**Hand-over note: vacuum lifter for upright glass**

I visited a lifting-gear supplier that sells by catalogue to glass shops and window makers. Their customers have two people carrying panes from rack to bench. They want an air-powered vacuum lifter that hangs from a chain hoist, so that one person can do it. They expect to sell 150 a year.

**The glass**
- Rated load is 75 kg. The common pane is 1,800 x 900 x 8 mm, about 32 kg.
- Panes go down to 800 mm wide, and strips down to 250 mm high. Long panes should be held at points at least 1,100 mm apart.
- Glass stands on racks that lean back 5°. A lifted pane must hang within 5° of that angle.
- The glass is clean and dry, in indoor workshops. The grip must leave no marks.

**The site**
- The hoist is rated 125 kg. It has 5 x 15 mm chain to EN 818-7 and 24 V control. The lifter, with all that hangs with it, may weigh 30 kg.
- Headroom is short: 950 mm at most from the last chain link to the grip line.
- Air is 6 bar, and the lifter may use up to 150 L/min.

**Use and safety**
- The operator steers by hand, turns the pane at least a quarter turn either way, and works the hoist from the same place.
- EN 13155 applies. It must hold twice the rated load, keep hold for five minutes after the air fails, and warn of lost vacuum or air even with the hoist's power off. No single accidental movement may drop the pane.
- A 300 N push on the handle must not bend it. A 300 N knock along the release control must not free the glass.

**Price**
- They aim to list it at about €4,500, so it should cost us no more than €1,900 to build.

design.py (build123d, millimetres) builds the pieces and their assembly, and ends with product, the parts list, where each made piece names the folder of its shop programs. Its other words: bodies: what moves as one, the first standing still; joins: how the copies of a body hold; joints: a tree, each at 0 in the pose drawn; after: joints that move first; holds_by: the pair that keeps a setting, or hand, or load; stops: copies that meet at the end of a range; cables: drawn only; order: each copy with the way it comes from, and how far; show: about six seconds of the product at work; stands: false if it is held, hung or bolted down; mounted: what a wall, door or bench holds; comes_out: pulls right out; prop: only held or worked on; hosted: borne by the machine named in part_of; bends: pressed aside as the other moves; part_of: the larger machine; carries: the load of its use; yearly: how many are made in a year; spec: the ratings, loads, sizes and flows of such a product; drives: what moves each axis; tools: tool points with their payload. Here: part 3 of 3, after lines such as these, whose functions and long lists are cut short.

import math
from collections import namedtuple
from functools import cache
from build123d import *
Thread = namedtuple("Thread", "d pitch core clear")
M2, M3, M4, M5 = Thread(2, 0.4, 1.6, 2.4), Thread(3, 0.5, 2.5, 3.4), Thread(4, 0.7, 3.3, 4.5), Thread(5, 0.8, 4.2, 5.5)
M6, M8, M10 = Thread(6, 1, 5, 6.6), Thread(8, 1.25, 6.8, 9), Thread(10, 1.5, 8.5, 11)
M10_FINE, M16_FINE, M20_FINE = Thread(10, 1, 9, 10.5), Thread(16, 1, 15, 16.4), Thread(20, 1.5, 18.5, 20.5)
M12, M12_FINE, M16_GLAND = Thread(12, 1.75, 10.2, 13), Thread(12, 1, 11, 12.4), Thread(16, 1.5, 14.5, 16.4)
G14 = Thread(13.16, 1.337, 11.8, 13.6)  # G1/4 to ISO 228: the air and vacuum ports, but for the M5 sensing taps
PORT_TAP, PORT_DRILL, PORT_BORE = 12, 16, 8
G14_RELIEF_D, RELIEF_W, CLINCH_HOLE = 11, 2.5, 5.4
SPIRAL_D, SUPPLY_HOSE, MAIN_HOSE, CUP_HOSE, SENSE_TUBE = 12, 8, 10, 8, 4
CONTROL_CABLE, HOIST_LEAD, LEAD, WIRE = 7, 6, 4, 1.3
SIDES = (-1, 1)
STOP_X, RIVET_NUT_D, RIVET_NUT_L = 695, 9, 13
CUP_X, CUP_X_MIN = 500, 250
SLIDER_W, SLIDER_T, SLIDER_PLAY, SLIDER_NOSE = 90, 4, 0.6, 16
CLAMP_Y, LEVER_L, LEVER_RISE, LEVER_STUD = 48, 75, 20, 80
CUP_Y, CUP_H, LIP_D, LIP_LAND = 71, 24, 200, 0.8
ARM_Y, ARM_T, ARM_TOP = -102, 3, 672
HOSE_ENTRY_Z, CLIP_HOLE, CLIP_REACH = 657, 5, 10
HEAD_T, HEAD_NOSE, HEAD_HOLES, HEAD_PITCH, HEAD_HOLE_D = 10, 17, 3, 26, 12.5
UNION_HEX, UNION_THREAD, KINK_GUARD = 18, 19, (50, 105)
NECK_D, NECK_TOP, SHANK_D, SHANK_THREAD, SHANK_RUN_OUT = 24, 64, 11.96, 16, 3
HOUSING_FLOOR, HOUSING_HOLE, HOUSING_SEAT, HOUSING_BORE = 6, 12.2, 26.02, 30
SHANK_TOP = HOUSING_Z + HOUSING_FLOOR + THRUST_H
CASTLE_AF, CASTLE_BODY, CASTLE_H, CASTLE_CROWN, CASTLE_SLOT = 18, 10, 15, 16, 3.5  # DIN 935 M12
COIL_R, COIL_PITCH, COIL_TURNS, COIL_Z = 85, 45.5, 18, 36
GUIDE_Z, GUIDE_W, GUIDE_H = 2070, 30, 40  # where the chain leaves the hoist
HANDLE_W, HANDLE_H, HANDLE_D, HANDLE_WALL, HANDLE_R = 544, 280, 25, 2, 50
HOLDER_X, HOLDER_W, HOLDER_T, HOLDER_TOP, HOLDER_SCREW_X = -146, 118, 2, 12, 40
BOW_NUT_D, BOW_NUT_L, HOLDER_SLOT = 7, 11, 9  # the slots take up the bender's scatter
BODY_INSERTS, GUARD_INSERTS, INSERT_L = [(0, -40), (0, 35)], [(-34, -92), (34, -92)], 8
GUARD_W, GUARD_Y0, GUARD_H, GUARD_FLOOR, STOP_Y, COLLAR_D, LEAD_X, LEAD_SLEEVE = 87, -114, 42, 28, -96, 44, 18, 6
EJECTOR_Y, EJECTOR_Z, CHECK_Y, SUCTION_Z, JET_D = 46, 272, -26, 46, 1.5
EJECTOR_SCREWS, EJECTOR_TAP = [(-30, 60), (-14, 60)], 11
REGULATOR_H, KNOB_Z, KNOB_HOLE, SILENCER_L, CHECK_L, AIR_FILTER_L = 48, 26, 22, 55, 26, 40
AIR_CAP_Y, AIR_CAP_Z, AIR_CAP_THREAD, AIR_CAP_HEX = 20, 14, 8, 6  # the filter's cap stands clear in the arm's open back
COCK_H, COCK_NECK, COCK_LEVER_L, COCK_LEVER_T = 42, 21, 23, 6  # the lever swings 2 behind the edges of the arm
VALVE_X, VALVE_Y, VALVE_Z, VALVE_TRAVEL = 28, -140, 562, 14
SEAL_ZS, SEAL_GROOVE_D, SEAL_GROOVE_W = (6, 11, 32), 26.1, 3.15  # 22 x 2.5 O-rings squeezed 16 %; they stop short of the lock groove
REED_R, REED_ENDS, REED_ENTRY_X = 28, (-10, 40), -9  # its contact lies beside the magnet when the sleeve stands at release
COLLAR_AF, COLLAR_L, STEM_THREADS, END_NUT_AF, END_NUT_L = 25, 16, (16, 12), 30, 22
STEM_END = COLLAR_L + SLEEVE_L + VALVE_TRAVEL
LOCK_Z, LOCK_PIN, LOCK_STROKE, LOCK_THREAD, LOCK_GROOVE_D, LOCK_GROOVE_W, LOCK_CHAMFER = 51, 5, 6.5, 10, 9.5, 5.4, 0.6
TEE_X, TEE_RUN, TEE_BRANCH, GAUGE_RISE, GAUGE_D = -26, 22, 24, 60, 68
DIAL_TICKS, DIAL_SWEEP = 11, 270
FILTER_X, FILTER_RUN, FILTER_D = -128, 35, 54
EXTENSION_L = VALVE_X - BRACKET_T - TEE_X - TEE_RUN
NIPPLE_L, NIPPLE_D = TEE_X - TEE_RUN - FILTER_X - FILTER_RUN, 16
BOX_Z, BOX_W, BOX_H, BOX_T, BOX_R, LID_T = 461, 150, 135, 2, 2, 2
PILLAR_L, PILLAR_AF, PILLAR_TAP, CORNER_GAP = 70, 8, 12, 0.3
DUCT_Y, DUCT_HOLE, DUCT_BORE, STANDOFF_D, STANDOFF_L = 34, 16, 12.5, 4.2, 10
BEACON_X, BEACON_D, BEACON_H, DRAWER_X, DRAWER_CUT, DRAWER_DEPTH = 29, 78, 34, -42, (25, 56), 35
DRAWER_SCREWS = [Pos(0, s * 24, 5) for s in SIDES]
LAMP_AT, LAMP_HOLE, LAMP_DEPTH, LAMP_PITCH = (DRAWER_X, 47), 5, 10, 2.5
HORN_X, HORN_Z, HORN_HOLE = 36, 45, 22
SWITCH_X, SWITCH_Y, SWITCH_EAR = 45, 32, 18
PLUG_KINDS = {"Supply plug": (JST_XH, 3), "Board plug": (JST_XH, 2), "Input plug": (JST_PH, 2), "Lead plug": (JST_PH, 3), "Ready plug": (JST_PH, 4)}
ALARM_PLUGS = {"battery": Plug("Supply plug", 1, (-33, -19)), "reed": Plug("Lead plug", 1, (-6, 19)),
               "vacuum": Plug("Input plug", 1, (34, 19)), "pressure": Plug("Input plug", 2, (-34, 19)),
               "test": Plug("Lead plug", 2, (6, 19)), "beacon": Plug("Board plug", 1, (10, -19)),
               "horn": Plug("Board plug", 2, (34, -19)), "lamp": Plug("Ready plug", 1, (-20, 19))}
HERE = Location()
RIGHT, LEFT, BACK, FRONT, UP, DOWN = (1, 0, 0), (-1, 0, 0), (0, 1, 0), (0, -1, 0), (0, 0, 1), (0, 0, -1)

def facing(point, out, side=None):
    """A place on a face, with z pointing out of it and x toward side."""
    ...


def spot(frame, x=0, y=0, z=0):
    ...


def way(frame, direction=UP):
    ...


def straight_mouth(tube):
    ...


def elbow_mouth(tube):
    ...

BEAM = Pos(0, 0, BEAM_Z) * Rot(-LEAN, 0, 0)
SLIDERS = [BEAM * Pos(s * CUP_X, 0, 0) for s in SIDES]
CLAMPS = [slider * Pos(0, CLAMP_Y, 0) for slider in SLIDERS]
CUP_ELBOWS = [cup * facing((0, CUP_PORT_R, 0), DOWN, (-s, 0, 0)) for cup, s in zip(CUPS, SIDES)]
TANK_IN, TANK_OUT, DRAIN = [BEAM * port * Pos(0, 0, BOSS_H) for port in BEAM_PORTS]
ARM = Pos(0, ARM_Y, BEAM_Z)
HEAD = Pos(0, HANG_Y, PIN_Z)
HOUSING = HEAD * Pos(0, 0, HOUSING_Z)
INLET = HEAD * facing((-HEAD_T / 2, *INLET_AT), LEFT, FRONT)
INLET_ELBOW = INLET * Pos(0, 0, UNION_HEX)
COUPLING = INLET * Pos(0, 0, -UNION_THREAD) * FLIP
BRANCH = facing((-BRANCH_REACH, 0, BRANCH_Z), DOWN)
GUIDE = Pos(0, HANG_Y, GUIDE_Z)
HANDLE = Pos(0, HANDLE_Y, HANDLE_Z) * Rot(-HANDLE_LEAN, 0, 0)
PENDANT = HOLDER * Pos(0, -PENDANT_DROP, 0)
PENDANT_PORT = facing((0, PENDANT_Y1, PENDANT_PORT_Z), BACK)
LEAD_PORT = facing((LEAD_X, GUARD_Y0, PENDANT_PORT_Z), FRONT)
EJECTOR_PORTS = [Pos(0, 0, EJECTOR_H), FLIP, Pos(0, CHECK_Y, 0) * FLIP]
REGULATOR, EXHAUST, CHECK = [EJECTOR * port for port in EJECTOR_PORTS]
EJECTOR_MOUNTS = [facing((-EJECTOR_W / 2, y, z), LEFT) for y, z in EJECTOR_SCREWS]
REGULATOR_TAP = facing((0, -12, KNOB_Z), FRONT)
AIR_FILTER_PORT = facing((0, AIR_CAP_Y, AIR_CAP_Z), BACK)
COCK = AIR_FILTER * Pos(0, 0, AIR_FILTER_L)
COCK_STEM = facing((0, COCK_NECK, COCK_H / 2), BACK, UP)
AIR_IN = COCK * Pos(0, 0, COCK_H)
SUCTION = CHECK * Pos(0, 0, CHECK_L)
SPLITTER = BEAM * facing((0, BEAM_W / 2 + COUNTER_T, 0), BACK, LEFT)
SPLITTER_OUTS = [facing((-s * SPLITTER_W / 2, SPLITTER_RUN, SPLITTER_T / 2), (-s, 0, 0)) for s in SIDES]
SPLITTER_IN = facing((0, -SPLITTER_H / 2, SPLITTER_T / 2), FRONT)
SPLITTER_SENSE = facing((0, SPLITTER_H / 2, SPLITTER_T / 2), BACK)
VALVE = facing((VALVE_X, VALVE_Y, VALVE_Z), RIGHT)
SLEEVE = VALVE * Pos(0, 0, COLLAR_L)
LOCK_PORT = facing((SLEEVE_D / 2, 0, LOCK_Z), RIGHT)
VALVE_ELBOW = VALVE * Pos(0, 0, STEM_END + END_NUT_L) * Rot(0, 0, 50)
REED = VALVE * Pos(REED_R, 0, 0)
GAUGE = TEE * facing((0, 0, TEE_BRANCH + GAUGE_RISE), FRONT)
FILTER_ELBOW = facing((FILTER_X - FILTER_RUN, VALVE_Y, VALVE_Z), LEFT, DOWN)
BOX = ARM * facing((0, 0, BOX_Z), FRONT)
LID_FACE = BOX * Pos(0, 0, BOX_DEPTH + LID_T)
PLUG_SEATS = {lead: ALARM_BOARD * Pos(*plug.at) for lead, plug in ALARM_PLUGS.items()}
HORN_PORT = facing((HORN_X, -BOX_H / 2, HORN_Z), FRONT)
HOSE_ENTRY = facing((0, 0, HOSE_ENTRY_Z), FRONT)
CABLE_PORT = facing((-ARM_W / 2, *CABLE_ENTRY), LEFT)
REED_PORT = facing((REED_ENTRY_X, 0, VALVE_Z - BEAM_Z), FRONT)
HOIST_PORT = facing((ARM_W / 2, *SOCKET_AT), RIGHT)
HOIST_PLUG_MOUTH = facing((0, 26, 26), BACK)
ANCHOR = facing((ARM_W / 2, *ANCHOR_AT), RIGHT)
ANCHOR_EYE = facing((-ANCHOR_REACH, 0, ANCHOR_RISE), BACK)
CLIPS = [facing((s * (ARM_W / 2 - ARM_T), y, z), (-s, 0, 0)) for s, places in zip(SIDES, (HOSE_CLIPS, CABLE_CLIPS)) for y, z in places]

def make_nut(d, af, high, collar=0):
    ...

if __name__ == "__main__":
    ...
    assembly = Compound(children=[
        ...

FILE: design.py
        INLET * facing((0, 0, -HEAD_T), DOWN) * make_nut(20, 24, 5),  # Back nut-1
        LID_FACE * facing((BEACON_X, 0, -LID_T), DOWN) * make_nut(20, 24, 5),  # Back nut-2
    ])


# ================================================================ order of assembly
def copies(name, first, last):
    return [f"{name}-{k}" for k in range(first, last + 1)]


def put(names, direction=None, travel=40, frame=HERE):
    step = {"put": [names] if isinstance(names, str) else names}
    return {**step, "from": way(frame, direction), "travel": travel} if direction else step


def group(name, *steps):
    return {"group": name, "steps": list(steps)}


def parts_of(*steps):
    return [name for step in steps for name in (parts_of(*step["steps"]) if "group" in step else step["put"]) if name[0] != "@"]


def cup_unit(k):
    return [
        group(f"slider {k}", put(f"Slider-{k}"), put(f"Slider jaw-{k}", DOWN, 20, BEAM), put(f"Weld nut-{k}", DOWN, 20, BEAM)),
        group(f"cup {k}",
              put(f"Cup plate-{k}"), put(f"Screen-{k}", BACK, 30, BEAM), put(f"Cup seal-{k}", BACK, 40, BEAM),
              put([f"Cup dowel-{k}", f"Cup elbow-{k}"], FRONT, 30, BEAM), put(f"Cup carrier-{k}", FRONT, 40, BEAM),
              put(copies("Cup screw", 4 * k - 3, 4 * k), FRONT, 60, BEAM),
              put(f"Rubber bush-{2 * k - 1}", DOWN, 21, BEAM), put(f"Rubber bush-{2 * k}", UP, 80, BEAM), put(f"Spacer-{k}", UP, 140, BEAM),
              put(f"@slider {k}", FRONT, 60, BEAM), put(f"Lever washer-{k}", UP, 80, BEAM), put(f"Clamp lever-{k}", UP, 160, BEAM))]


ARM_STEPS = [
    put("Arm-1"), put("Back plate-1", BACK), put("Arm cap-1", UP), put("Head-1", BACK, 90), put("Foot-1", BACK, 40, BEAM),
    put(copies("Gusset", 1, 2), FRONT), put("Handle seat-1", FRONT, 40, HANDLE), put("Valve bracket-1", FRONT, 70),
    put(copies("Clinch nut", 1, 4), BACK, 70), put("Gland-1", LEFT, 70), {"put": ["Gland nut-1"], "path": [[12, 0, 0], [0, 0, 60], [0, 70, 0]]},
    put(["Large grommet-1", "Small grommet-1", "Rating plate-1"], FRONT, 80), put(copies("Rating screw", 1, 2), FRONT, 80),
    {"put": copies("Hose clip", 1, 3), "path": [[8, 0, 0], [0, 0, -20], [0, 40, 0]]},
    {"put": copies("Hose clip", 4, 7), "path": [[-8, 0, 0], [0, 80, 0]]},
    put("Hoist socket-1", RIGHT, 60), {"put": ["Panel nut-1"], "path": [[-16, 0, 0], [0, 50, 0]]},
    put("Bulkhead union-1", LEFT, 60), put("Back nut-1", RIGHT), put("Main elbow-1", LEFT),
    group("ejector",
          put("Ejector-1"), put("Check valve-1", DOWN), put("Main fitting-2", DOWN), put("Silencer-1", DOWN), put("Regulator-1", UP),
          put("Sensing fitting-1", FRONT), put("Air filter-1", UP), put(["Shut-off cock-1", "Cock lever-1"], UP), put("Main fitting-1", UP)),
    {"put": ["@ejector"], "path": [[8, 0, 0], [0, 90, 0]]}, put(copies("Ejector screw", 1, 2), LEFT),
    put("Air filter element-1", BACK), put("Air filter cap-1", BACK)]

BEAM_STEPS = [
    group("beam",
          put("Beam-1"), put("Bulkhead-1", LEFT, 60), put("Bulkhead-2", RIGHT, 60), put("Port boss-1", UP, 30, BEAM),
          put("Port boss-2", UP, 30, BEAM), put("Port boss-3", DOWN, 30, BEAM), put(copies("Stop stud", 1, 2), BACK, 30, BEAM),
          put(["Bolt sleeve-1", "Bolt sleeve-3"], DOWN, 30, BEAM), put(["Bolt sleeve-2", "Bolt sleeve-4"], UP, 30, BEAM),
          put(copies("Rivet nut", 1, 2), FRONT, 30, BEAM), put(copies("Main fitting", 3, 4), UP, 30, BEAM), put("Drain plug-1", DOWN, 30, BEAM)),
    group("distributor",
          put("Distributor-1"), put("Cup fitting-1", LEFT), put("Cup fitting-2", RIGHT),
          put("Main fitting-5", DOWN, 30, BEAM), put("Sensing fitting-2", UP, 30, BEAM)),
    *[{"put": copies("Foot bolt", k, k + 1), "path": [way(BEAM, FRONT) * 92, [80 * s, 0, 0]]} for k, s in zip((1, 3), SIDES)],
    put("Saddle-1", BACK, 120, BEAM), put("@beam", BACK, 120, BEAM),
    put("Counterplate-1", BACK, 60, BEAM), put(copies("Locknut", 1, 4), BACK, 40, BEAM),
    put("@distributor", BACK, 60, BEAM), put(copies("Distributor screw", 1, 2), BACK, 60, BEAM)]

CUP_UNITS = [cup_unit(1), cup_unit(2)]
END_STEPS = [
    put("@cup 1", LEFT, 340), put("@cup 2", RIGHT, 340), put(copies("Stop screw", 1, 2), FRONT, 30, BEAM),
    put("End cap-1", LEFT), put("End cap-2", RIGHT)]

GAUGE_PARTS = ["Gauge stem-1", "Gauge case-1", "Gauge dial-1", "Gauge needle-1", "Gauge window-1"]
VALVE_STEPS = [
    group("sleeve",
          put("Valve sleeve-1"), put("Sleeve O-ring-2", LEFT), put("Sleeve O-ring-1", LEFT), put("Sleeve O-ring-3", RIGHT, 60), put("Ring magnet-1", LEFT)),
    group("slide valve",
          put("Valve stem-1"), put("@sleeve", RIGHT, 130), put(["Lock body-1", "Lock plunger-1"], BACK),
          put("End nut-1", RIGHT), put("Main elbow-2", RIGHT)),
    group("gauge line",
          put("Tee-1"), put("Extension-1", RIGHT), put("Nipple-1", LEFT), put(GAUGE_PARTS, UP),
          put(["Filter head-1", "Filter bowl-1", "Filter element-1"], LEFT), put("Main elbow-3", LEFT)),
    put("Reed sensor-1", RIGHT, 60), put("Sensor nut-1", LEFT, 20), {"put": ["@gauge line"], "path": [[0, 0, 15], [0, -120, 0]]},
    put("@slide valve", RIGHT)]

BUTTON_COLOURS = {"Down": "black", "Up": "white", "Test": "red", "Start": "green", "Left": "yellow", "Right": "blue"}
PENDANT_PARTS = ["Pendant body-1", "Pendant cover-1", "Pendant panel-1", "Stop guard-1", "Stop collar-1", "Stop button-1",
                 *[f"{name} button-1" for name in BUTTON_COLOURS]]
HANDLE_STEPS = [
    group("handle",
          put("Handle muff-1"), put("Handle pad-1", BACK, 30, HANDLE), put("Left bow-1", LEFT, 80), put("Right bow-1", RIGHT, 80),
          put(["Bow nut-1", "Bow nut-3"], FRONT, 20, HANDLE), put(["Bow nut-2", "Bow nut-4"], UP, 20, HANDLE)),
    group("pendant",
          put(PENDANT_PARTS), put(["Pendant socket-1", "Pendant plug-1"], BACK, 30, PENDANT),
          put("Pendant holder-1", DOWN, 30, PENDANT), put(copies("Case screw", 1, 4), DOWN, 40, PENDANT)),
    put("@handle", FRONT, 60, HANDLE), put(copies("Handle screw", 1, 4), BACK, 25, HANDLE), put("@pendant", UP, 60, PENDANT),
    put(["Holder screw-1", "Holder screw-3"], UP, 60, PENDANT), put(["Holder screw-2", "Holder screw-4"], UP, 20, HANDLE)]

PLUG_COPIES = [f"{plug.piece}-{plug.copy}" for plug in ALARM_PLUGS.values()]
ALARM_STEPS = [
    group("alarm board", put("Alarm board-1"), put(PLUG_COPIES, FRONT, 20)),
    group("alarm",
          put("Alarm box-1"), put(copies("Standoff", 1, 8), BACK, 20), put(copies("Pillar", 1, 4), FRONT, 80),
          put(copies("Case screw", 9, 12), BACK, 20), put("@alarm board", FRONT, 80),
          put(["Vacuum switch-1", "Pressure switch-1"], FRONT, 80), put(copies("Standoff screw", 1, 8), FRONT, 80),
          put("Horn-1", DOWN), {"put": ["Horn nut-1"], "path": [[0, 0, 25], [0, -60, 0]]}),
    group("drawer", put(["Battery drawer-1", *copies("Drawer screw", 1, 2)]), put("Battery-1", RIGHT)),
    group("lid", put("Alarm lid-1"), put(["Beacon base-1", "Beacon lens-1"], FRONT), put("Back nut-2", BACK), put("Ready lamp-1", FRONT),
          put(["Battery holder-1", *copies("Battery contact", 1, 2)], FRONT, 60)),
    put("@alarm", FRONT), put(copies("Case screw", 5, 8), FRONT, 90), put("Duct grommet-1", FRONT, 90),
    put("@lid", FRONT, 60), put(copies("Lid screw", 1, 4), FRONT, 60), put("@drawer", FRONT, 80)]

SWIVEL_STEPS = [
    group("swivel",
          put("Swivel housing-1"), put(["Thrust bearing seat-1", "Thrust bearing ring-1"], UP, 70), put("Clevis-1", DOWN),
          put("Castle nut-1", UP, 60), put("Nut pin-1", LEFT), put("Chain socket-1", UP), put("Chain-1", UP),
          put("Chain pin-1", LEFT, 60), put("Chain washer-1", RIGHT, 20), put("Chain split pin-1", UP, 20)),
    put("@swivel", UP, 60), put("Load pin-1", LEFT, 70), put("Washer-1", RIGHT), put("Split pin-1", UP, 25),
    put("Coupling plug-1", RIGHT),
    group("supply", put(["Spiral hose-1", "Kink guard-1"]), put("Quick coupling-1", LEFT, 70)), {"put": ["@supply"], "path": [[25, 0, 0], [0, 0, 1000]]},
    put("Hoist plug-1", RIGHT), put("Cable clamp-1", RIGHT), put("Clamp screw-1", RIGHT)]

FITTING_STEPS = END_STEPS + VALVE_STEPS + HANDLE_STEPS + ALARM_STEPS + SWIVEL_STEPS
MOVING = {
    "chain": ["Chain-1", "Chain pin-1", "Chain washer-1", "Chain split pin-1", "Chain socket-1", "Swivel housing-1", "Thrust bearing seat-1"],
    "left cup": parts_of(*CUP_UNITS[0])[:-1], "left lever": ["Clamp lever-1"],
    "right cup": parts_of(*CUP_UNITS[1])[:-1], "right lever": ["Clamp lever-2"],
    "sleeve": ["Valve sleeve-1", *copies("Sleeve O-ring", 1, len(SEAL_ZS)), "Ring magnet-1", "Lock body-1"], "plunger": ["Lock plunger-1"],
    "needle": ["Gauge needle-1"], "drawer": ["Battery drawer-1", *copies("Drawer screw", 1, 2), "Battery-1"], "cock lever": ["Cock lever-1"]}
LIFTER = [name for name in parts_of(*ARM_STEPS, *BEAM_STEPS, *FITTING_STEPS) if not any(name in body for body in MOVING.values())]


# ================================================================ hoses and wiring
def via(frame, point=(0, 0, 0), heading=UP, body="lifter"):
    return [body, spot(frame, *point), way(frame, heading)]


def into(mouth, body="lifter"):
    return via(mouth, heading=DOWN, body=body)


def line(d, finish, *points):
    return {"d": d, "finish": finish, "through": list(points)}


def clipped(n, heading=UP, aside=0):
    return via(Pos(spot(ARM * CLIPS[n], z=CLIP_REACH + aside)), heading=heading)


def alarm_plug(lead):
    series, _ = PLUG_KINDS[ALARM_PLUGS[lead].piece]
    return PLUG_SEATS[lead] * Pos(0, 0, series.mated)


def wire_pair(tag_tips, pitch, lead, loop=()):
    series, poles = PLUG_KINDS[ALARM_PLUGS[lead].piece]
    return [line(WIRE, colour, via(tag_tips, (s * pitch / 2, 0, 0)), *[via(place, (s * WIRE, 0, 0)) for place in loop],
                 via(alarm_plug(lead), (s * (poles - 1) * series.pitch / 2, 0, 0), DOWN))
            for s, colour in zip(SIDES, ("red plastic", "black plastic"))]


def service_loop(*stations):
    """Slack in the alarm box, so that the lid comes away before it is unplugged."""
    return [BOX * facing(point, heading, UP) for point, heading in stations]


def duct(x, y):
    """One of four lanes from the arm into the alarm box."""
    return [via(BOX, (2.3 * x, DUCT_Y + 2.3 * y, z)) for z in (-ARM_T - 2, BOX_T + 2.5)]


def cup_hose(k, body):
    """Three recoil turns behind the beam give the slack for the slider's travel."""
    s, r, middle = SIDES[k], 25.5, 60.5
    stations = [(95, 1.2), *[(114 + 3 * n, 0.1) for n in range(13)], (182, 2.5)]
    turns = [via(BEAM * Pos(s * x, middle, 0) * Rot(-90 * n, 0, 0), (0, 0, r), (s * lead, 1, 0)) for n, (x, lead) in enumerate(stations)]
    return line(CUP_HOSE, "#e6e8e6 plastic", via(SPLITTER * SPLITTER_OUTS[k] * straight_mouth(CUP_HOSE)), *turns,
                into(CUP_ELBOWS[k] * elbow_mouth(CUP_HOSE), body))


HOSES = [
    # supply: from the head to the shut-off cock
    line(MAIN_HOSE, "black rubber", via(INLET_ELBOW * elbow_mouth(MAIN_HOSE)), via(ARM, (-20, -42, 679.5), (0.66, 0, -0.75)),
         via(ARM * HOSE_ENTRY, (0, 0, 12), DOWN), via(ARM, (-3, 22, HOSE_ENTRY_Z), (-0.25, 1, 0)),
         clipped(0, DOWN), clipped(1, DOWN), into(AIR_IN * straight_mouth(MAIN_HOSE))),
    # vacuum: check valve to reservoir, reservoir to slide valve, filter to distributor, distributor to cups
    line(MAIN_HOSE, "black rubber", via(SUCTION * straight_mouth(MAIN_HOSE)), clipped(2, DOWN), into(TANK_IN * straight_mouth(MAIN_HOSE))),
    line(MAIN_HOSE, "black rubber", via(TANK_OUT * straight_mouth(MAIN_HOSE)), via(ARM, (8, 66, 135), (-0.1, -1, 0.8)),
         via(ARM, (8, 38, 175), (0.15, -0.25, 1)), via(ARM, (24, 35, 205), (1, 0, 0.8)), via(ARM, (65, 28, 212), (1, -0.25, -0.15)),
         via(ARM, (141, 14, 180), (1, -0.15, -0.7)), into(VALVE_ELBOW * elbow_mouth(MAIN_HOSE))),
    line(MAIN_HOSE, "black rubber", via(FILTER_ELBOW * elbow_mouth(MAIN_HOSE)), via(BEAM, (-140, -125, -25), (0.7, 0.25, -0.7)),
         via(BEAM, (-25, -25, -95), (0.6, 0.8, 0)), into(SPLITTER * SPLITTER_IN * straight_mouth(MAIN_HOSE))),
    cup_hose(0, "left cup"), cup_hose(1, "right cup"),
    # sensing: regulated air to the pressure switch, cup side to the vacuum switch
    line(SENSE_TUBE, "blue plastic", via(REGULATOR * REGULATOR_TAP * straight_mouth(SENSE_TUBE)), via(ARM, (-8, 5.2, 390), (0.4, 0, 1)),
         via(ARM, (-2, 20, 470)), *duct(-1, -1), via(BOX, (22 - SWITCH_X, SWITCH_Y, STANDOFF_L + 11), LEFT)),
    line(SENSE_TUBE, "blue plastic", via(SPLITTER * SPLITTER_SENSE * straight_mouth(SENSE_TUBE)), via(ARM, (34, 125, 90), (0.2, -0.5, 1)),
         via(ARM, (12, 64, 230), (-0.05, -0.1, 1)), via(ARM, (8, 60, 300)), via(ARM, (8, 50, 400), (0, -0.3, 1)), via(ARM, (4, 20, 472)),
         *duct(1, -1), via(BOX, (SWITCH_X - 22, SWITCH_Y, STANDOFF_L + 11), RIGHT))]

SPIRAL_FINISH = "#b4a9ab plastic"

WIRING = [
    # hoist control: pendant to the socket on the arm; from its plug through the clamp into the spiral; from the spiral's top to the hoist
    line(CONTROL_CABLE, "grey plastic", via(PENDANT * PENDANT_PORT, (0, 0, 57)), via(HANDLE, (HOLDER_X + 3, -5, 20), (0.25, 1, 0)),
         via(HANDLE, (HOLDER_X + 12, 21, -6), (0.3, 0.1, -1)), via(ARM, (-95, -25, 12), (0.25, 1, 0)), via(ARM * CABLE_PORT, (0, 0, 25), DOWN),
         via(ARM * CABLE_PORT, (0, 0, -9), DOWN), clipped(3), via(ARM, (15, 18, 235)), clipped(4), clipped(5),
         via(ARM * HOIST_PORT, (0, -7, -12), BACK)),
    line(HOIST_LEAD, "grey plastic", via(ARM * HOIST_PORT * HOIST_PLUG_MOUTH), via(ARM * ANCHOR * ANCHOR_EYE, (0, 0, -6)),
         via(ARM * ANCHOR * ANCHOR_EYE, (0, 0, 6)), into(COUPLING * BRANCH)),
    line(SPIRAL_D, SPIRAL_FINISH, via(HEAD, (0, COIL_R, COIL_Z + COIL_TURNS * COIL_PITCH), LEFT),
         via(GUIDE, (-COIL_R, COIL_R / 2, 5), (0, -1, 0.2), "crane"), via(GUIDE, (-GUIDE_W / 2, 0, GUIDE_H / 2), RIGHT, "crane")),
    # alarm test lead and reed sensor lead, two cores each
    line(LEAD, "#d8d8d8 plastic", via(PENDANT * LEAD_PORT, (0, 0, LEAD_SLEEVE)), via(PENDANT * LEAD_PORT, (0, 0, 30)),
         via(HANDLE, (HOLDER_X + LEAD_X - 4, -5, -HANDLE_H - 42), BACK), via(HANDLE, (HOLDER_X + 12, 20, -HANDLE_H)),
         via(ARM, (-55, -45, -110), (0.7, 0.7, 0.5)), via(ARM, (13, 8, -40)), via(ARM, (13, 8, 330)), clipped(6, aside=-2.2),
         via(ARM, (10, 24, 477)), *duct(1, 1), via(BOX, (4, 21, 36), FRONT), into(alarm_plug("test"))),
    line(LEAD, "grey plastic", via(REED, (0, 0, REED_ENDS[0]), DOWN), via(ARM * REED_PORT, (13, 0, 15), LEFT), via(ARM * REED_PORT, (0, 0, 2), DOWN),
         via(ARM * REED_PORT, (0, 0, -5), DOWN), via(ARM, (REED_ENTRY_X + 1, 19, 117)), via(ARM, (7, 9, 180)), via(ARM, (7, 9, 330)), clipped(6, aside=2.2),
         via(ARM, (4, 17, 430), (-0.25, 0.25, 1)), via(ARM, (-2, 27, 475)), *duct(-1, 1), via(BOX, (-4, 21, 36), FRONT), into(alarm_plug("reed"))),
    # inside the alarm box
    *wire_pair(BOX * facing((-SWITCH_X, SWITCH_Y - 16.5, STANDOFF_L + 18), FRONT), 12, "pressure"),
    *wire_pair(BOX * facing((SWITCH_X, SWITCH_Y - 16.5, STANDOFF_L + 18), FRONT), 12, "vacuum"),
    *wire_pair(LID_FACE * facing((DRAWER_X, -15, -DRAWER_DEPTH - 4), DOWN), 8, "battery",
               service_loop(((-46, -28, 27), FRONT), ((-32, -56, 44), RIGHT), ((-10, -35, 58), BACK), ((-20, -12, 36), LEFT))),
    *wire_pair(LID_FACE * facing((BEACON_X, 0, -18), DOWN), 8, "beacon",
               service_loop(((29, 14, 45), BACK), ((45, 40, 48), RIGHT), ((60, 10, 48), FRONT), ((35, -22, 36), LEFT))),
    *wire_pair(LID_FACE * facing((*LAMP_AT, -LAMP_DEPTH - 4), DOWN), LAMP_PITCH, "lamp",
               service_loop(((-30, 56, 46), RIGHT), ((0, 52, 56), RIGHT), ((8, 36, 60), FRONT), ((-10, 14, 52), LEFT))),
    *wire_pair(BOX * HORN_PORT * facing((0, 0, -24), DOWN), 8, "horn")]


# ================================================================ parts list
def made(folder, material, finish, **more):
    return {"folder": folder, "material": material, "finish": finish, **more}


def bought(name, material, finish, grams, *threads, **more):
    return {"bought": name, "material": material, "finish": finish, "grams": grams, **({"threads": list(threads)} if threads else {}), **more}


def male(thread, z0, z1, at=HERE):
    return {"male": True, "d": thread.d, "pitch": thread.pitch, "from": spot(at, z=z0), "to": spot(at, z=z1)}


def female(thread, z0, z1, at=HERE):
    return {**male(thread, z0, z1, at), "male": False}


STEEL, S355, ALLOY, STAINLESS = "mild steel S235", "structural steel S355", "alloy steel 42CrMo4", "stainless steel 304"
ALUMINIUM, SHEET_ALUMINIUM, BRASS = "aluminium 6061-T6", "aluminium 5052-H32", "brass C360"
BLUE, SILVER, GREY = "#1b4f86 paint", "#e2e3e5 paint", "#a9acb4 paint"
ZINC, BRIGHT, BLACK, NICKEL = "zinc steel", "stainless steel", "black plastic", "nickel"
M22_FINE = Thread(HORN_HOLE, 1.5, 20.5, 22.4)
ALONG_X = facing((0, 0, 0), RIGHT)
THRUST_BEARING = "thrust ball bearing 51101, 12 x 26 x 9"
VACUUM_GAUGE = "vacuum gauge 63 mm, -1 to 0 bar, G1/4 below, EN 837-1"
VACUUM_FILTER = "vacuum cup filter G1/4, 80 um"
QUICK_COUPLING = "quick coupling DN 7.2 with G1/4 plug, for 8 x 6 hose"
PLUNGER = "indexing plunger M10x1, sprung 5 mm pin"
BEACON = "LED beacon 9 V 0.4 W, amber, 78 mm"
DRAWER = "panel drawer for one 9 V block"
CONNECTOR = "round connector M20, 8 poles, keyed, 24 V 2 A"
HOIST_PENDANT = "hoist control pendant IP65, 24 V 2 A: two interlocked pairs, start, spare break contact, latching emergency stop"
SPIRAL_LINE = "hybrid spiral line PUR 12, coil 170: air hose 8 x 6 and 8 cores of 0.25 mm2, with moulded ends"
INLET_FILTER = "in-line air filter G1/4, 40 um, 10 bar"
BALL_COCK = "miniature ball cock G1/4, 10 bar"
CUP_IN, CUP_OUT = CUP_X - CUP_X_MIN, STOP_X - 5 - SLIDER_W / 2 - CUP_X

product = {
    "name": "Two-cup vacuum lifter for upright glass, 75 kg",
    "yearly": 150,
    "pieces": {
        "Arm": made("arm", STEEL, BLUE),
        "Arm cap": made("arm_cap", STEEL, BLUE),
        "Back plate": made("back_plate", STEEL, BLUE),
        "Head": made("head", S355, BLUE),
        "Foot": made("foot", STEEL, BLUE),
        "Gusset": made("gusset", STEEL, BLUE),
        "Handle seat": made("handle_seat", STEEL, BLUE),
        "Valve bracket": made("valve_bracket", STEEL, BLUE),
        "Rating plate": made("rating_plate", SHEET_ALUMINIUM, "aluminium"),
        "Beam": made("beam", STAINLESS, BRIGHT),
        "Bulkhead": made("bulkhead", STAINLESS, BRIGHT),
        "Port boss": made("port_boss", STAINLESS, BRIGHT),
        "Bolt sleeve": made("bolt_sleeve", STAINLESS, BRIGHT),
        "Saddle": made("saddle", STEEL, ZINC),
        "Counterplate": made("counterplate", STEEL, ZINC),
        "Distributor": made("distributor", ALUMINIUM, "aluminium"),
        "Slider": made("slider", STAINLESS, BRIGHT),
        "Slider jaw": made("slider_jaw", STAINLESS, BRIGHT),
        "Spacer": made("spacer", STAINLESS, BRIGHT),
        "Cup carrier": made("cup_carrier", ALUMINIUM, "aluminium"),
        "Cup plate": made("cup_plate", ALUMINIUM, "aluminium"),
        "Cup seal": made("cup_seal", "rubber NBR", "#ecedea rubber"),
        "Clevis": made("clevis", ALLOY, ZINC, threads=[male(M12, SHANK_TOP - SHANK_RUN_OUT, SHANK_TOP + SHANK_THREAD)]),
        "Load pin": made("load_pin", ALLOY, ZINC),
        "Swivel housing": made("swivel_housing", ALLOY, ZINC),
        "Chain socket": made("chain_socket", ALLOY, ZINC),
        "Left bow": made("left_bow", STEEL, SILVER),
        "Right bow": made("right_bow", STEEL, SILVER),
        "Handle muff": made("handle_muff", STEEL, SILVER),
        "Handle pad": made("handle_pad", STEEL, SILVER),
        "Pendant holder": made("pendant_holder", SHEET_ALUMINIUM, "aluminium"),
        "Valve stem": made("valve_stem", BRASS, "brass", threads=[male(G14, STEM_END + RELIEF_W, STEM_END + STEM_THREADS[1])]),
        "Valve sleeve": made("valve_sleeve", ALUMINIUM, "#c4281f paint"),
        "End nut": made("end_nut", ALUMINIUM, "aluminium", threads=[female(G14, 0, END_NUT_L)]),
        "Alarm box": made("alarm_box", SHEET_ALUMINIUM, GREY),
        "Alarm lid": made("alarm_lid", SHEET_ALUMINIUM, GREY),
        "Alarm board": made("alarm_board", "FR4", "green plastic"),

        "Pane": {"bought": "float glass 1800 x 900 x 8", "material": "glass", "finish": "#c6d2c8 paint", "prop": True},
        "Chain": bought("load chain 5 x 15, EN 818-7", "steel", "blackened steel", 440),
        "Chain guide": bought("chain guide of the 125 kg hoist", "acetal (POM)", BLACK, 25),
        "Spiral hose": bought(SPIRAL_LINE, "TPU", SPIRAL_FINISH, 900),
        "Kink guard": bought(SPIRAL_LINE, "TPU", BLACK, 15),
        "Castle nut": bought("castle nut DIN 935 M12, class 8", "steel", ZINC, 19, female(M12, 0, CASTLE_H)),
        "Nut pin": bought("slotted spring pin ISO 8752 3 x 18", "spring steel", "blackened steel", 0.6),
        "Chain pin": bought("clevis pin ISO 2341 B 6 x 50, hardened", "steel", ZINC, 12),
        "Chain split pin": bought("split pin ISO 1234 1.6 x 12", "steel", ZINC, 0.1, set=True),
        "Split pin": bought("split pin ISO 1234 3.2 x 20", "steel", ZINC, 0.8, set=True),
        "Thrust bearing seat": bought(THRUST_BEARING, "bearing steel 100Cr6", "steel", 14),
        "Thrust bearing ring": bought(THRUST_BEARING, "bearing steel 100Cr6", "steel", 8),
        "End cap": bought("ribbed plug for square tube 60 x 2", "LDPE", BLACK, 20),
        "Stop stud": bought("plain pin 10 x 20, A2", STAINLESS, BRIGHT, 12),
        "Rivet nut": bought("flush rivet nut M6, A2", STAINLESS, BRIGHT, 4, female(M6, 0, -RIVET_NUT_L)),
        "Bow nut": bought("flush rivet nut M5", "steel", ZINC, 2, female(M5, 0, -BOW_NUT_L)),
        "Weld nut": bought("weld nut DIN 929 M8, A2", STAINLESS, BRIGHT, 6, female(M8, 0, 6.5)),
        "Clamp lever": bought("adjustable clamp lever 78, M8x80", "steel", BLACK, 110, male(M8, 0, -LEVER_STUD)),
        "Rubber bush": bought("flanged rubber bush 12 x 18 x 24, 70 Shore A", "rubber NBR", "black rubber", 6),
        "Screen": bought("mesh disc 16, stainless", STAINLESS, BRIGHT, 1),
        "Drain plug": bought("hexagon plug G1/4 with seal", "brass", NICKEL, 18, male(G14, 0, -8)),
        "Main fitting": bought("push-in fitting G1/4 for 10 mm hose", "brass", NICKEL, 20, male(G14, 0, -8)),
        "Cup fitting": bought("push-in fitting G1/4 for 8 mm hose", "brass", NICKEL, 17, male(G14, 0, -8)),
        "Sensing fitting": bought("push-in fitting M5 for 4 mm tube", "brass", NICKEL, 4, male(M5, 0, -4)),
        "Main elbow": bought("push-in swivel elbow G1/4 for 10 mm hose", "PBT-GF30", BLACK, 30, male(G14, 0, -8)),
        "Cup elbow": bought("push-in swivel elbow G1/4 for 8 mm hose", "PBT-GF30", BLACK, 22, male(G14, 0, -8)),
        "Bulkhead union": bought("bulkhead union G1/4, M20x1.5", "brass", NICKEL, 70, male(M20_FINE, 0, -UNION_THREAD), female(G14, -UNION_THREAD, UNION_HEX)),
        "Coupling plug": bought(QUICK_COUPLING, "brass", "brass", 22, male(G14, 0, -9)),
        "Quick coupling": bought(QUICK_COUPLING, "PA6-GF30", BLACK, 45),
        "Regulator": bought("miniature air regulator G1/4, set to 5 bar", "aluminium", "aluminium", 65, male(G14, 0, -10),
                            female(G14, REGULATOR_H, REGULATOR_H - 12), female(M5, 0, -6, REGULATOR_TAP)),
        "Shut-off cock": bought(BALL_COCK, "brass", NICKEL, 66, male(G14, 0, -10), female(G14, COCK_H, COCK_H - 12)),
        "Cock lever": bought(BALL_COCK, "PA6", BLACK, 4),
        "Air filter": bought(INLET_FILTER, "aluminium", "aluminium", 48, male(G14, 0, -10),
                             female(G14, AIR_FILTER_L, AIR_FILTER_L - 12), female(G14, 0, -AIR_CAP_THREAD - 2, AIR_FILTER_PORT)),
        "Air filter element": bought(INLET_FILTER, STAINLESS, BRIGHT, 2),
        "Air filter cap": bought(INLET_FILTER, "aluminium", "aluminium", 6, male(G14, 0, -AIR_CAP_THREAD)),
        "Ejector": bought("single-stage vacuum ejector G1/4, jet 1.5: 85 % vacuum and 60 L/min from 5 bar", "aluminium", "aluminium", 240,
                          *[female(G14, 0, -PORT_TAP, port) for port in EJECTOR_PORTS], *[female(M5, 0, -EJECTOR_TAP, mount) for mount in EJECTOR_MOUNTS]),
        "Check valve": bought("non-return valve for vacuum G1/4, NBR seat, opens at 0.03 bar", "brass", NICKEL, 38, male(G14, 0, -9),
                              female(G14, CHECK_L, CHECK_L - 11)),
        "Silencer": bought("through-flow silencer G1/4", "HDPE", "#a9acb4 plastic", 15, male(G14, 0, -9)),
        "Lock body": bought(PLUNGER, "steel", "blackened steel", 9, male(M10_FINE, 0, -LOCK_THREAD)),
        "Lock plunger": bought(PLUNGER, "steel", BLACK, 9),
        "Ring magnet": bought("bonded ring magnet 42 x 34 x 4", "ferrite", "#4a1a16 plastic", 8),
        "Extension": bought("hexagon extension G1/4, male and female", "brass", "brass", 50, male(G14, 0, -10), female(G14, EXTENSION_L, EXTENSION_L - 13)),
        "Tee": bought("tee G1/4, female", "brass", "brass", 85, female(G14, TEE_BRANCH, TEE_BRANCH - 13),
                      *[female(G14, s * TEE_RUN, s * (TEE_RUN - 13), ALONG_X) for s in SIDES]),
        "Nipple": bought("long nipple G1/4 x 65", "brass", NICKEL, 80, male(G14, 0, -10), male(G14, NIPPLE_L, NIPPLE_L + 10)),
        "Gauge stem": bought(VACUUM_GAUGE, "brass", "brass", 50, male(G14, 0, -11)),
        "Gauge case": bought(VACUUM_GAUGE, "steel", "black paint", 60),
        "Gauge dial": bought(VACUUM_GAUGE, "aluminium", "white paint", 5),
        "Gauge needle": bought(VACUUM_GAUGE, "aluminium", "black paint", 0.3),
        "Gauge window": bought(VACUUM_GAUGE, "PC", "clear", 7),
        "Filter head": bought(VACUUM_FILTER, "PP", "white plastic", 55, *[female(G14, s * FILTER_RUN, s * (FILTER_RUN - 12), ALONG_X) for s in SIDES]),
        "Filter bowl": bought(VACUUM_FILTER, "PA6", "#f1eef2 plastic", 28),
        "Filter element": bought(VACUUM_FILTER, "HDPE", "white plastic", 6),
        "Reed sensor": bought("reed sensor M6, normally open, 30 V 0.5 A", "brass", NICKEL, 10, male(M6, *REED_ENDS)),
        "Vacuum switch": bought("vacuum switch, normally open, closes at -0.6 bar, gold contacts, 30 V 0.1 A", "PBT-GF30", BLACK, 20),
        "Pressure switch": bought("pressure switch, normally open, closes at 4 bar, gold contacts, 30 V 0.1 A", "PBT-GF30", BLACK, 20),
        "Horn": bought("panel buzzer 9 V 0.2 W, 95 dB", "ABS", BLACK, 14, male(M22_FINE, 0, -20)),
        "Horn nut": bought("panel nut M22x1.5", "PA6", BLACK, 1, female(M22_FINE, 0, 4)),
        "Beacon base": bought(BEACON, "ABS", "#5a3c14 plastic", 35, male(M20_FINE, 0, -14)),
        "Beacon lens": bought(BEACON, "PC", "#ec9412 plastic", 35),
        "Ready lamp": bought("snap-in LED indicator, green, 2 V 2 mA", "PC", "#6f9a78 plastic", 1),
        "Battery holder": bought(DRAWER, "PA6", BLACK, 14),
        "Battery contact": bought(DRAWER, "phosphor bronze", NICKEL, 0.1, flexible=True),
        "Battery drawer": bought(DRAWER, "PA6", BLACK, 10, *[female(M2, 0, -4, screw) for screw in DRAWER_SCREWS]),
        "Drawer screw": bought(DRAWER, "steel", NICKEL, 0.2, male(M2, 0, -3)),
        "Battery": bought("lithium block battery 9 V 1200 mAh, primary, with built-in protection", "steel", "#c8a23c paint", 37),
        **{piece: bought(f"JST {series.name} header and plug, {poles} poles, upright", "PA6", "white plastic", 1)
           for piece, (series, poles) in PLUG_KINDS.items()},
        "Pendant body": bought(HOIST_PENDANT, "PA6-GF30", "#d9971e plastic", 190, *[female(M4, 0, INSERT_L, Pos(x, y, 0)) for x, y in BODY_INSERTS]),
        "Pendant cover": bought(HOIST_PENDANT, "PA6-GF30", "#454443 plastic", 80, female(M20_FINE, 0, -12, PENDANT_PORT)),
        "Pendant panel": bought(HOIST_PENDANT, "PC", "#b9b0b8 plastic", 0.4),
        "Stop guard": bought(HOIST_PENDANT, "PA6-GF30", "#454443 plastic", 70, *[female(M4, 0, INSERT_L, Pos(x, y, 0)) for x, y in GUARD_INSERTS]),
        **{f"{name} button": bought(HOIST_PENDANT, "PBT-GF30", f"{colour} plastic", 4) for name, colour in BUTTON_COLOURS.items()},
        "Stop button": bought(HOIST_PENDANT, "PA6", "red plastic", 10),
        "Stop collar": bought(HOIST_PENDANT, "PC", "#e4e0d8 plastic", 2),
        "Pendant socket": bought(CONNECTOR, "PA6", "#c9cbd0 plastic", 20, male(M20_FINE, 0, -10)),
        "Pendant plug": bought(CONNECTOR, "PA6", BLACK, 22),
        "Hoist socket": bought("M12 panel socket, 8 poles, 24 V 2 A supply inlet", "brass", NICKEL, 18, male(M16_FINE, 0, -9), male(M12_FINE, 3, 14)),
        "Hoist plug": bought("angled M12 plug, 8 poles, keyed, 24 V 2 A", "TPU", BLACK, 18, female(M12_FINE, 5, 14)),
        "Cable clamp": bought("rubber-lined P-clip for 6 mm cable", "steel", ZINC, 4),
        "Panel nut": bought("panel nut M16x1", "brass", NICKEL, 3, female(M16_FINE, 0, 3)),
        "Gland nut": bought("gland nut M16x1.5", "brass", NICKEL, 4, female(M16_GLAND, 0, 4)),
        "Back nut": bought("back nut M20x1.5", "brass", NICKEL, 8, female(M20_FINE, 0, 5)),
        "Large grommet": bought("grommet 10 x 14 x 3", "rubber", "black rubber", 1),
        "Duct grommet": bought("grommet 12.5 x 16 x 5", "rubber", "black rubber", 1),
        "Pillar": bought("hexagon pillar M4 x 70, tapped at both ends", "aluminium", "aluminium", 10,
                         female(M4, 0, PILLAR_TAP), female(M4, PILLAR_L, PILLAR_L - PILLAR_TAP)),
        "Small grommet": bought("strain relief grommet 4 x 8 x 3", "rubber", "grey rubber", 0.5),
        "Hose clip": bought("push-in clip for 10 mm hose", "PA6", "white plastic", 1),
        "Foot bolt": {"bought": "ISO4017 M10x90"},
        "Washer": {"bought": "ISO7089 M12"},
        "Chain washer": {"bought": "ISO7089 M6"},
        "Locknut": {"bought": "ISO7040 M10"},
        "Lever washer": {"bought": "ISO7089 M8"},
        "Handle screw": {"bought": "ISO4762 M8x16"},
        "Cup screw": {"bought": "ISO4762 M6x20"},
        "Stop screw": {"bought": "ISO4762 M6x12"},
        "Sensor nut": {"bought": "ISO4035 M6"},
        "Distributor screw": {"bought": "ISO4762 M5x30"},
        "Ejector screw": {"bought": "ISO7380 M5x12", "finish": ZINC},
        "Holder screw": {"bought": "ISO7380 M5x12", "finish": ZINC},
        "Lid screw": {"bought": "ISO7380 M4x12", "finish": ZINC},
        "Clamp screw": {"bought": "ISO7380 M4x6"},
        "Case screw": {"bought": "ISO7380 M4x8"},
        "Standoff screw": {"bought": "ISO7380 M3x8"},
        "Clinch nut": {"bought": "CLINCH M4"},
        "Gland": {"bought": "GLAND M16"},
        "Standoff": {"bought": "STANDOFF M3x10"},
        "Rating screw": {"bought": "ISO7380 M3x4"},
        "Cup dowel": {"bought": "ISO2338 8x16"},
        "Sleeve O-ring": {"bought": "ORING 22x2.5"}},
    "bodies": {"crane": ["Chain guide-1"], "lifter": [*LIFTER, "Pane-1"], **MOVING},
    "joins": [
        # Every port thread seals in its own flanks with anaerobic sealant, at any depth, and is held by it as it is clocked;
        # the other screws in metal get thread locker. These films and the weld beads are left out
        # MAG welds on the arm and handle, TIG on the stainless beam and sliders; the weld nuts are projection welded
        *[["Arm-1", name, "weld"] for name in ("Arm cap-1", "Back plate-1", "Foot-1", "Gusset-1", "Gusset-2")],
        ["Head-1", "Arm cap-1", "weld"], ["Head-1", "Back plate-1", "weld"],
        *[[gusset, name, "weld"] for gusset in copies("Gusset", 1, 2) for name in ("Handle seat-1", "Valve bracket-1")],
        *[["Beam-1", name, "weld"] for name in copies("Bulkhead", 1, 2) + copies("Port boss", 1, 3) + copies("Stop stud", 1, 2)],
        *[["Beam-1", name, "weld"] for name in copies("Bolt sleeve", 1, 4)],
        *[["Handle muff-1", name, "weld"] for name in ("Handle pad-1", "Left bow-1", "Right bow-1")], ["Left bow-1", "Right bow-1", "weld"],
        *[join for k in (1, 2) for join in (
            [f"Slider jaw-{k}", f"Slider-{k}", "weld"], [f"Weld nut-{k}", f"Slider jaw-{k}", "weld"],
            [f"Rivet nut-{k}", "Beam-1", "crimp"], [f"End cap-{k}", "Beam-1", "press"],  # no bulge or ribs drawn
            [f"Cup dowel-{k}", f"Cup plate-{k}", "press"], [f"Cup seal-{k}", f"Cup plate-{k}", "snap"])],
        *[[name, "Arm-1", "snap"] for name in ["Large grommet-1", *copies("Hose clip", 1, 7)]],
        *[[name, "Arm-1", "press"] for name in copies("Clinch nut", 1, 4)],
        ["Small grommet-1", "Arm-1", "snap"], ["Ready lamp-1", "Alarm lid-1", "snap"], ["Battery holder-1", "Alarm lid-1", "snap"],
        ["Kink guard-1", "Quick coupling-1", "crimp"], ["Nut pin-1", "Clevis-1", "press"], ["Ring magnet-1", "Valve sleeve-1", "glue"],
        *[[name, "Left bow-1", "crimp"] for name in copies("Bow nut", 1, 4)],  # no bulge drawn
        *[[name, "Battery holder-1", "press"] for name in copies("Battery contact", 1, 2)],
        *[[name, "Alarm box-1", "press"] for name in copies("Standoff", 1, 8)],
        *[[name, "Alarm board-1", "solder"] for name in PLUG_COPIES]],
    "joints": [
        {"name": "hoist", "type": "slide", "on": "crane", "moves": "chain", "at": spot(GUIDE, z=GUIDE_H / 2), "axis": UP, "range": [-1260, 740],
         "hosted": True, "holds_by": "load"},
        # the bearing turns all round, as a hook's does; the spiral takes half a turn each way in its eighteen
        {"name": "swivel", "type": "hinge", "on": "chain", "moves": "lifter", "at": spot(HOUSING, z=HOUSING_FLOOR), "axis": UP, "range": [-180, 180]},
        {"name": "left slide", "type": "slide", "on": "lifter", "moves": "left cup", "at": spot(SLIDERS[0]), "axis": LEFT,
         "range": [-CUP_IN, CUP_OUT], "after": {"left clamp": 90}, "holds_by": ["Slider-1", "Beam-1"]},
        {"name": "right slide", "type": "slide", "on": "lifter", "moves": "right cup", "at": spot(SLIDERS[1]), "axis": RIGHT,
         "range": [-CUP_IN, CUP_OUT], "after": {"right clamp": 90}, "holds_by": ["Slider-2", "Beam-1"]},
        # a quarter turn frees the jaw; the lever is lifted and re-indexed once, to suit the tube
        {"name": "left clamp", "type": "screw", "on": "left cup", "moves": "left lever", "at": spot(CLAMPS[0]), "axis": way(BEAM),
         "pitch": M8.pitch, "range": [0, 90]},
        {"name": "right clamp", "type": "screw", "on": "right cup", "moves": "right lever", "at": spot(CLAMPS[1]), "axis": way(BEAM),
         "pitch": M8.pitch, "range": [0, 90]},
        # release takes two controls: one hand pulls the lock, the other slides the sleeve; suction takes only a push
        {"name": "release", "type": "slide", "on": "lifter", "moves": "sleeve", "at": spot(SLEEVE), "axis": RIGHT, "range": [0, VALVE_TRAVEL],
         "after": {"release lock": LOCK_STROKE}, "holds_by": ["Lock plunger-1", "Valve stem-1"]},
        {"name": "release lock", "type": "slide", "on": "sleeve", "moves": "plunger", "at": spot(SLEEVE * LOCK_PORT), "axis": BACK, "range": [0, LOCK_STROKE]},
        {"name": "air off", "type": "hinge", "on": "lifter", "moves": "cock lever", "at": spot(COCK * COCK_STEM), "axis": FRONT, "range": [0, 90]},
        {"name": "gauge", "type": "hinge", "on": "lifter", "moves": "needle", "at": spot(GAUGE, z=6), "axis": FRONT, "range": [0, DIAL_SWEEP], "holds_by": "load"},
        {"name": "battery change", "type": "slide", "on": "lifter", "moves": "drawer", "at": spot(LID_FACE, DRAWER_X), "axis": FRONT,
         "range": [0, DRAWER_DEPTH], "comes_out": True}],
    "stops": [
        *[stop for k, joint in ((1, "left slide"), (2, "right slide")) for stop in (
            {"joint": joint, "at": -CUP_IN, "between": [f"Cup carrier-{k}", f"Stop stud-{k}"]},
            {"joint": joint, "at": CUP_OUT, "between": [f"Slider-{k}", f"Stop screw-{k}"]})],
        {"joint": "release", "at": 0, "between": ["Valve sleeve-1", "Valve stem-1"]},
        {"joint": "release", "at": VALVE_TRAVEL, "between": ["Valve sleeve-1", "End nut-1"]}],
    "bends": [[name, "Battery-1"] for name in copies("Battery contact", 1, 2)],
    "drives": [],  # the lifter is sold without any: it is set by hand
    # Air, 6 bar, 125 L/min: spiral hose, coupling, cock, filter, regulator at 5 bar, ejector, silencer.
    # Vacuum, -0.6 to -0.8 bar: cups, distributor, filter, gauge, slide valve, reservoir, check valve, ejector.
    #   Two lips sealing on 192 mm, at a friction of 0.5, hold 3.1 times the rated load at -0.8 bar, and 2.4 times when the alarm sounds.
    # 9 V, 75 mA in alarm and 0.02 mA at rest, from the lithium block, at the alarm board's J1:
    #   reed sensor (closed at release) at J2 by its grey lead; vacuum switch at J3 and pressure switch at J4 (in series, closed when good);
    #   the pendant's test button (a break contact in the feed of all three) at J5 by the pale lead;
    #   beacon at J6 and horn at J7, both pulsed by Q1, and the ready lamp at J8; each by a pair of wires.
    #   Only three pairs of plugs are alike: beacon and horn share a pin-out, the two switches lie in series, and reed and test swapped sound the alarm.
    #   The alarm is quiet only while exactly one of the two loops is closed, so a broken lead, a lost magnet, a stuck contact or a weak battery sounds it.
    # 24 V DC, 0.3 A, from the hoist: by the spiral's eight cores to the M12 plug and socket, and by the grey control cable to the pendant:
    #   its stop breaks the hold of the hoist's main contactor, which only start closes again; each pair of motion buttons is interlocked.
    #   The stop leaves the vacuum alone.
    "cables": HOSES + WIRING,
    "order": [*ARM_STEPS, *BEAM_STEPS, *CUP_UNITS[0], *CUP_UNITS[1], *FITTING_STEPS, put("Chain guide-1", UP, 80), put("Pane-1", BACK, 100, BEAM)],
    "show": [
        {"move": {"release lock": LOCK_STROKE, "left clamp": 90, "right clamp": 90}, "seconds": 0.4},
        {"move": {"release": VALVE_TRAVEL}, "seconds": 0.3},
        {"move": {"left slide": -200, "right slide": -200}, "seconds": 0.7},
        {"move": {"left slide": 50, "right slide": 50}, "seconds": 0.8},
        {"move": {"left clamp": 0, "right clamp": 0, "release": 0}, "seconds": 0.4},
        {"move": {"release lock": 0, "gauge": 200}, "seconds": 0.5},
        {"move": {"hoist": 350}, "seconds": 1.4},
        {"move": {"swivel": -70}, "seconds": 1.3},
        {"move": {"hoist": 0}, "seconds": 1.2}],
    "tools": [{"on": "Beam-1", "at": spot(BEAM, y=CUP_Y + CUP_H), "payload_kg": 75}],
    "carries": [{"on": ["Cup plate-1", "Cup plate-2"], "newtons": 736}],
    "stands": False,
    "mounted": ["Chain guide-1"],
    "part_of": "chain hoist",  # it is an attachment that hangs from one
    "spec": {
        "grams": 22500,  # an estimate: 21 kg of lifter, and 1.5 kg of swivel, chain and spiral hose
        "volts": 9,
        "mates": [["Ejector-1", "G1/4"], ["Cup plate-1", "G1/4"]],
        "loads": [{"in": "Ejector-1", "bar": 6}],
        "flows": [
            {"of": "air", "bar": 6, "in": spot(AIR_IN, z=10), "out": spot(EXHAUST, z=SILENCER_L - 3), "bore": JET_D},
            # 0.8 bar below the atmosphere
            {"of": "air", "bar": 0.8, "in": spot(VALVE, z=STEM_END + 5), "out": spot(VALVE, z=-8),
             "open": {"release": 0}, "shut": {"release lock": LOCK_STROKE, "release": VALVE_TRAVEL}}]}}
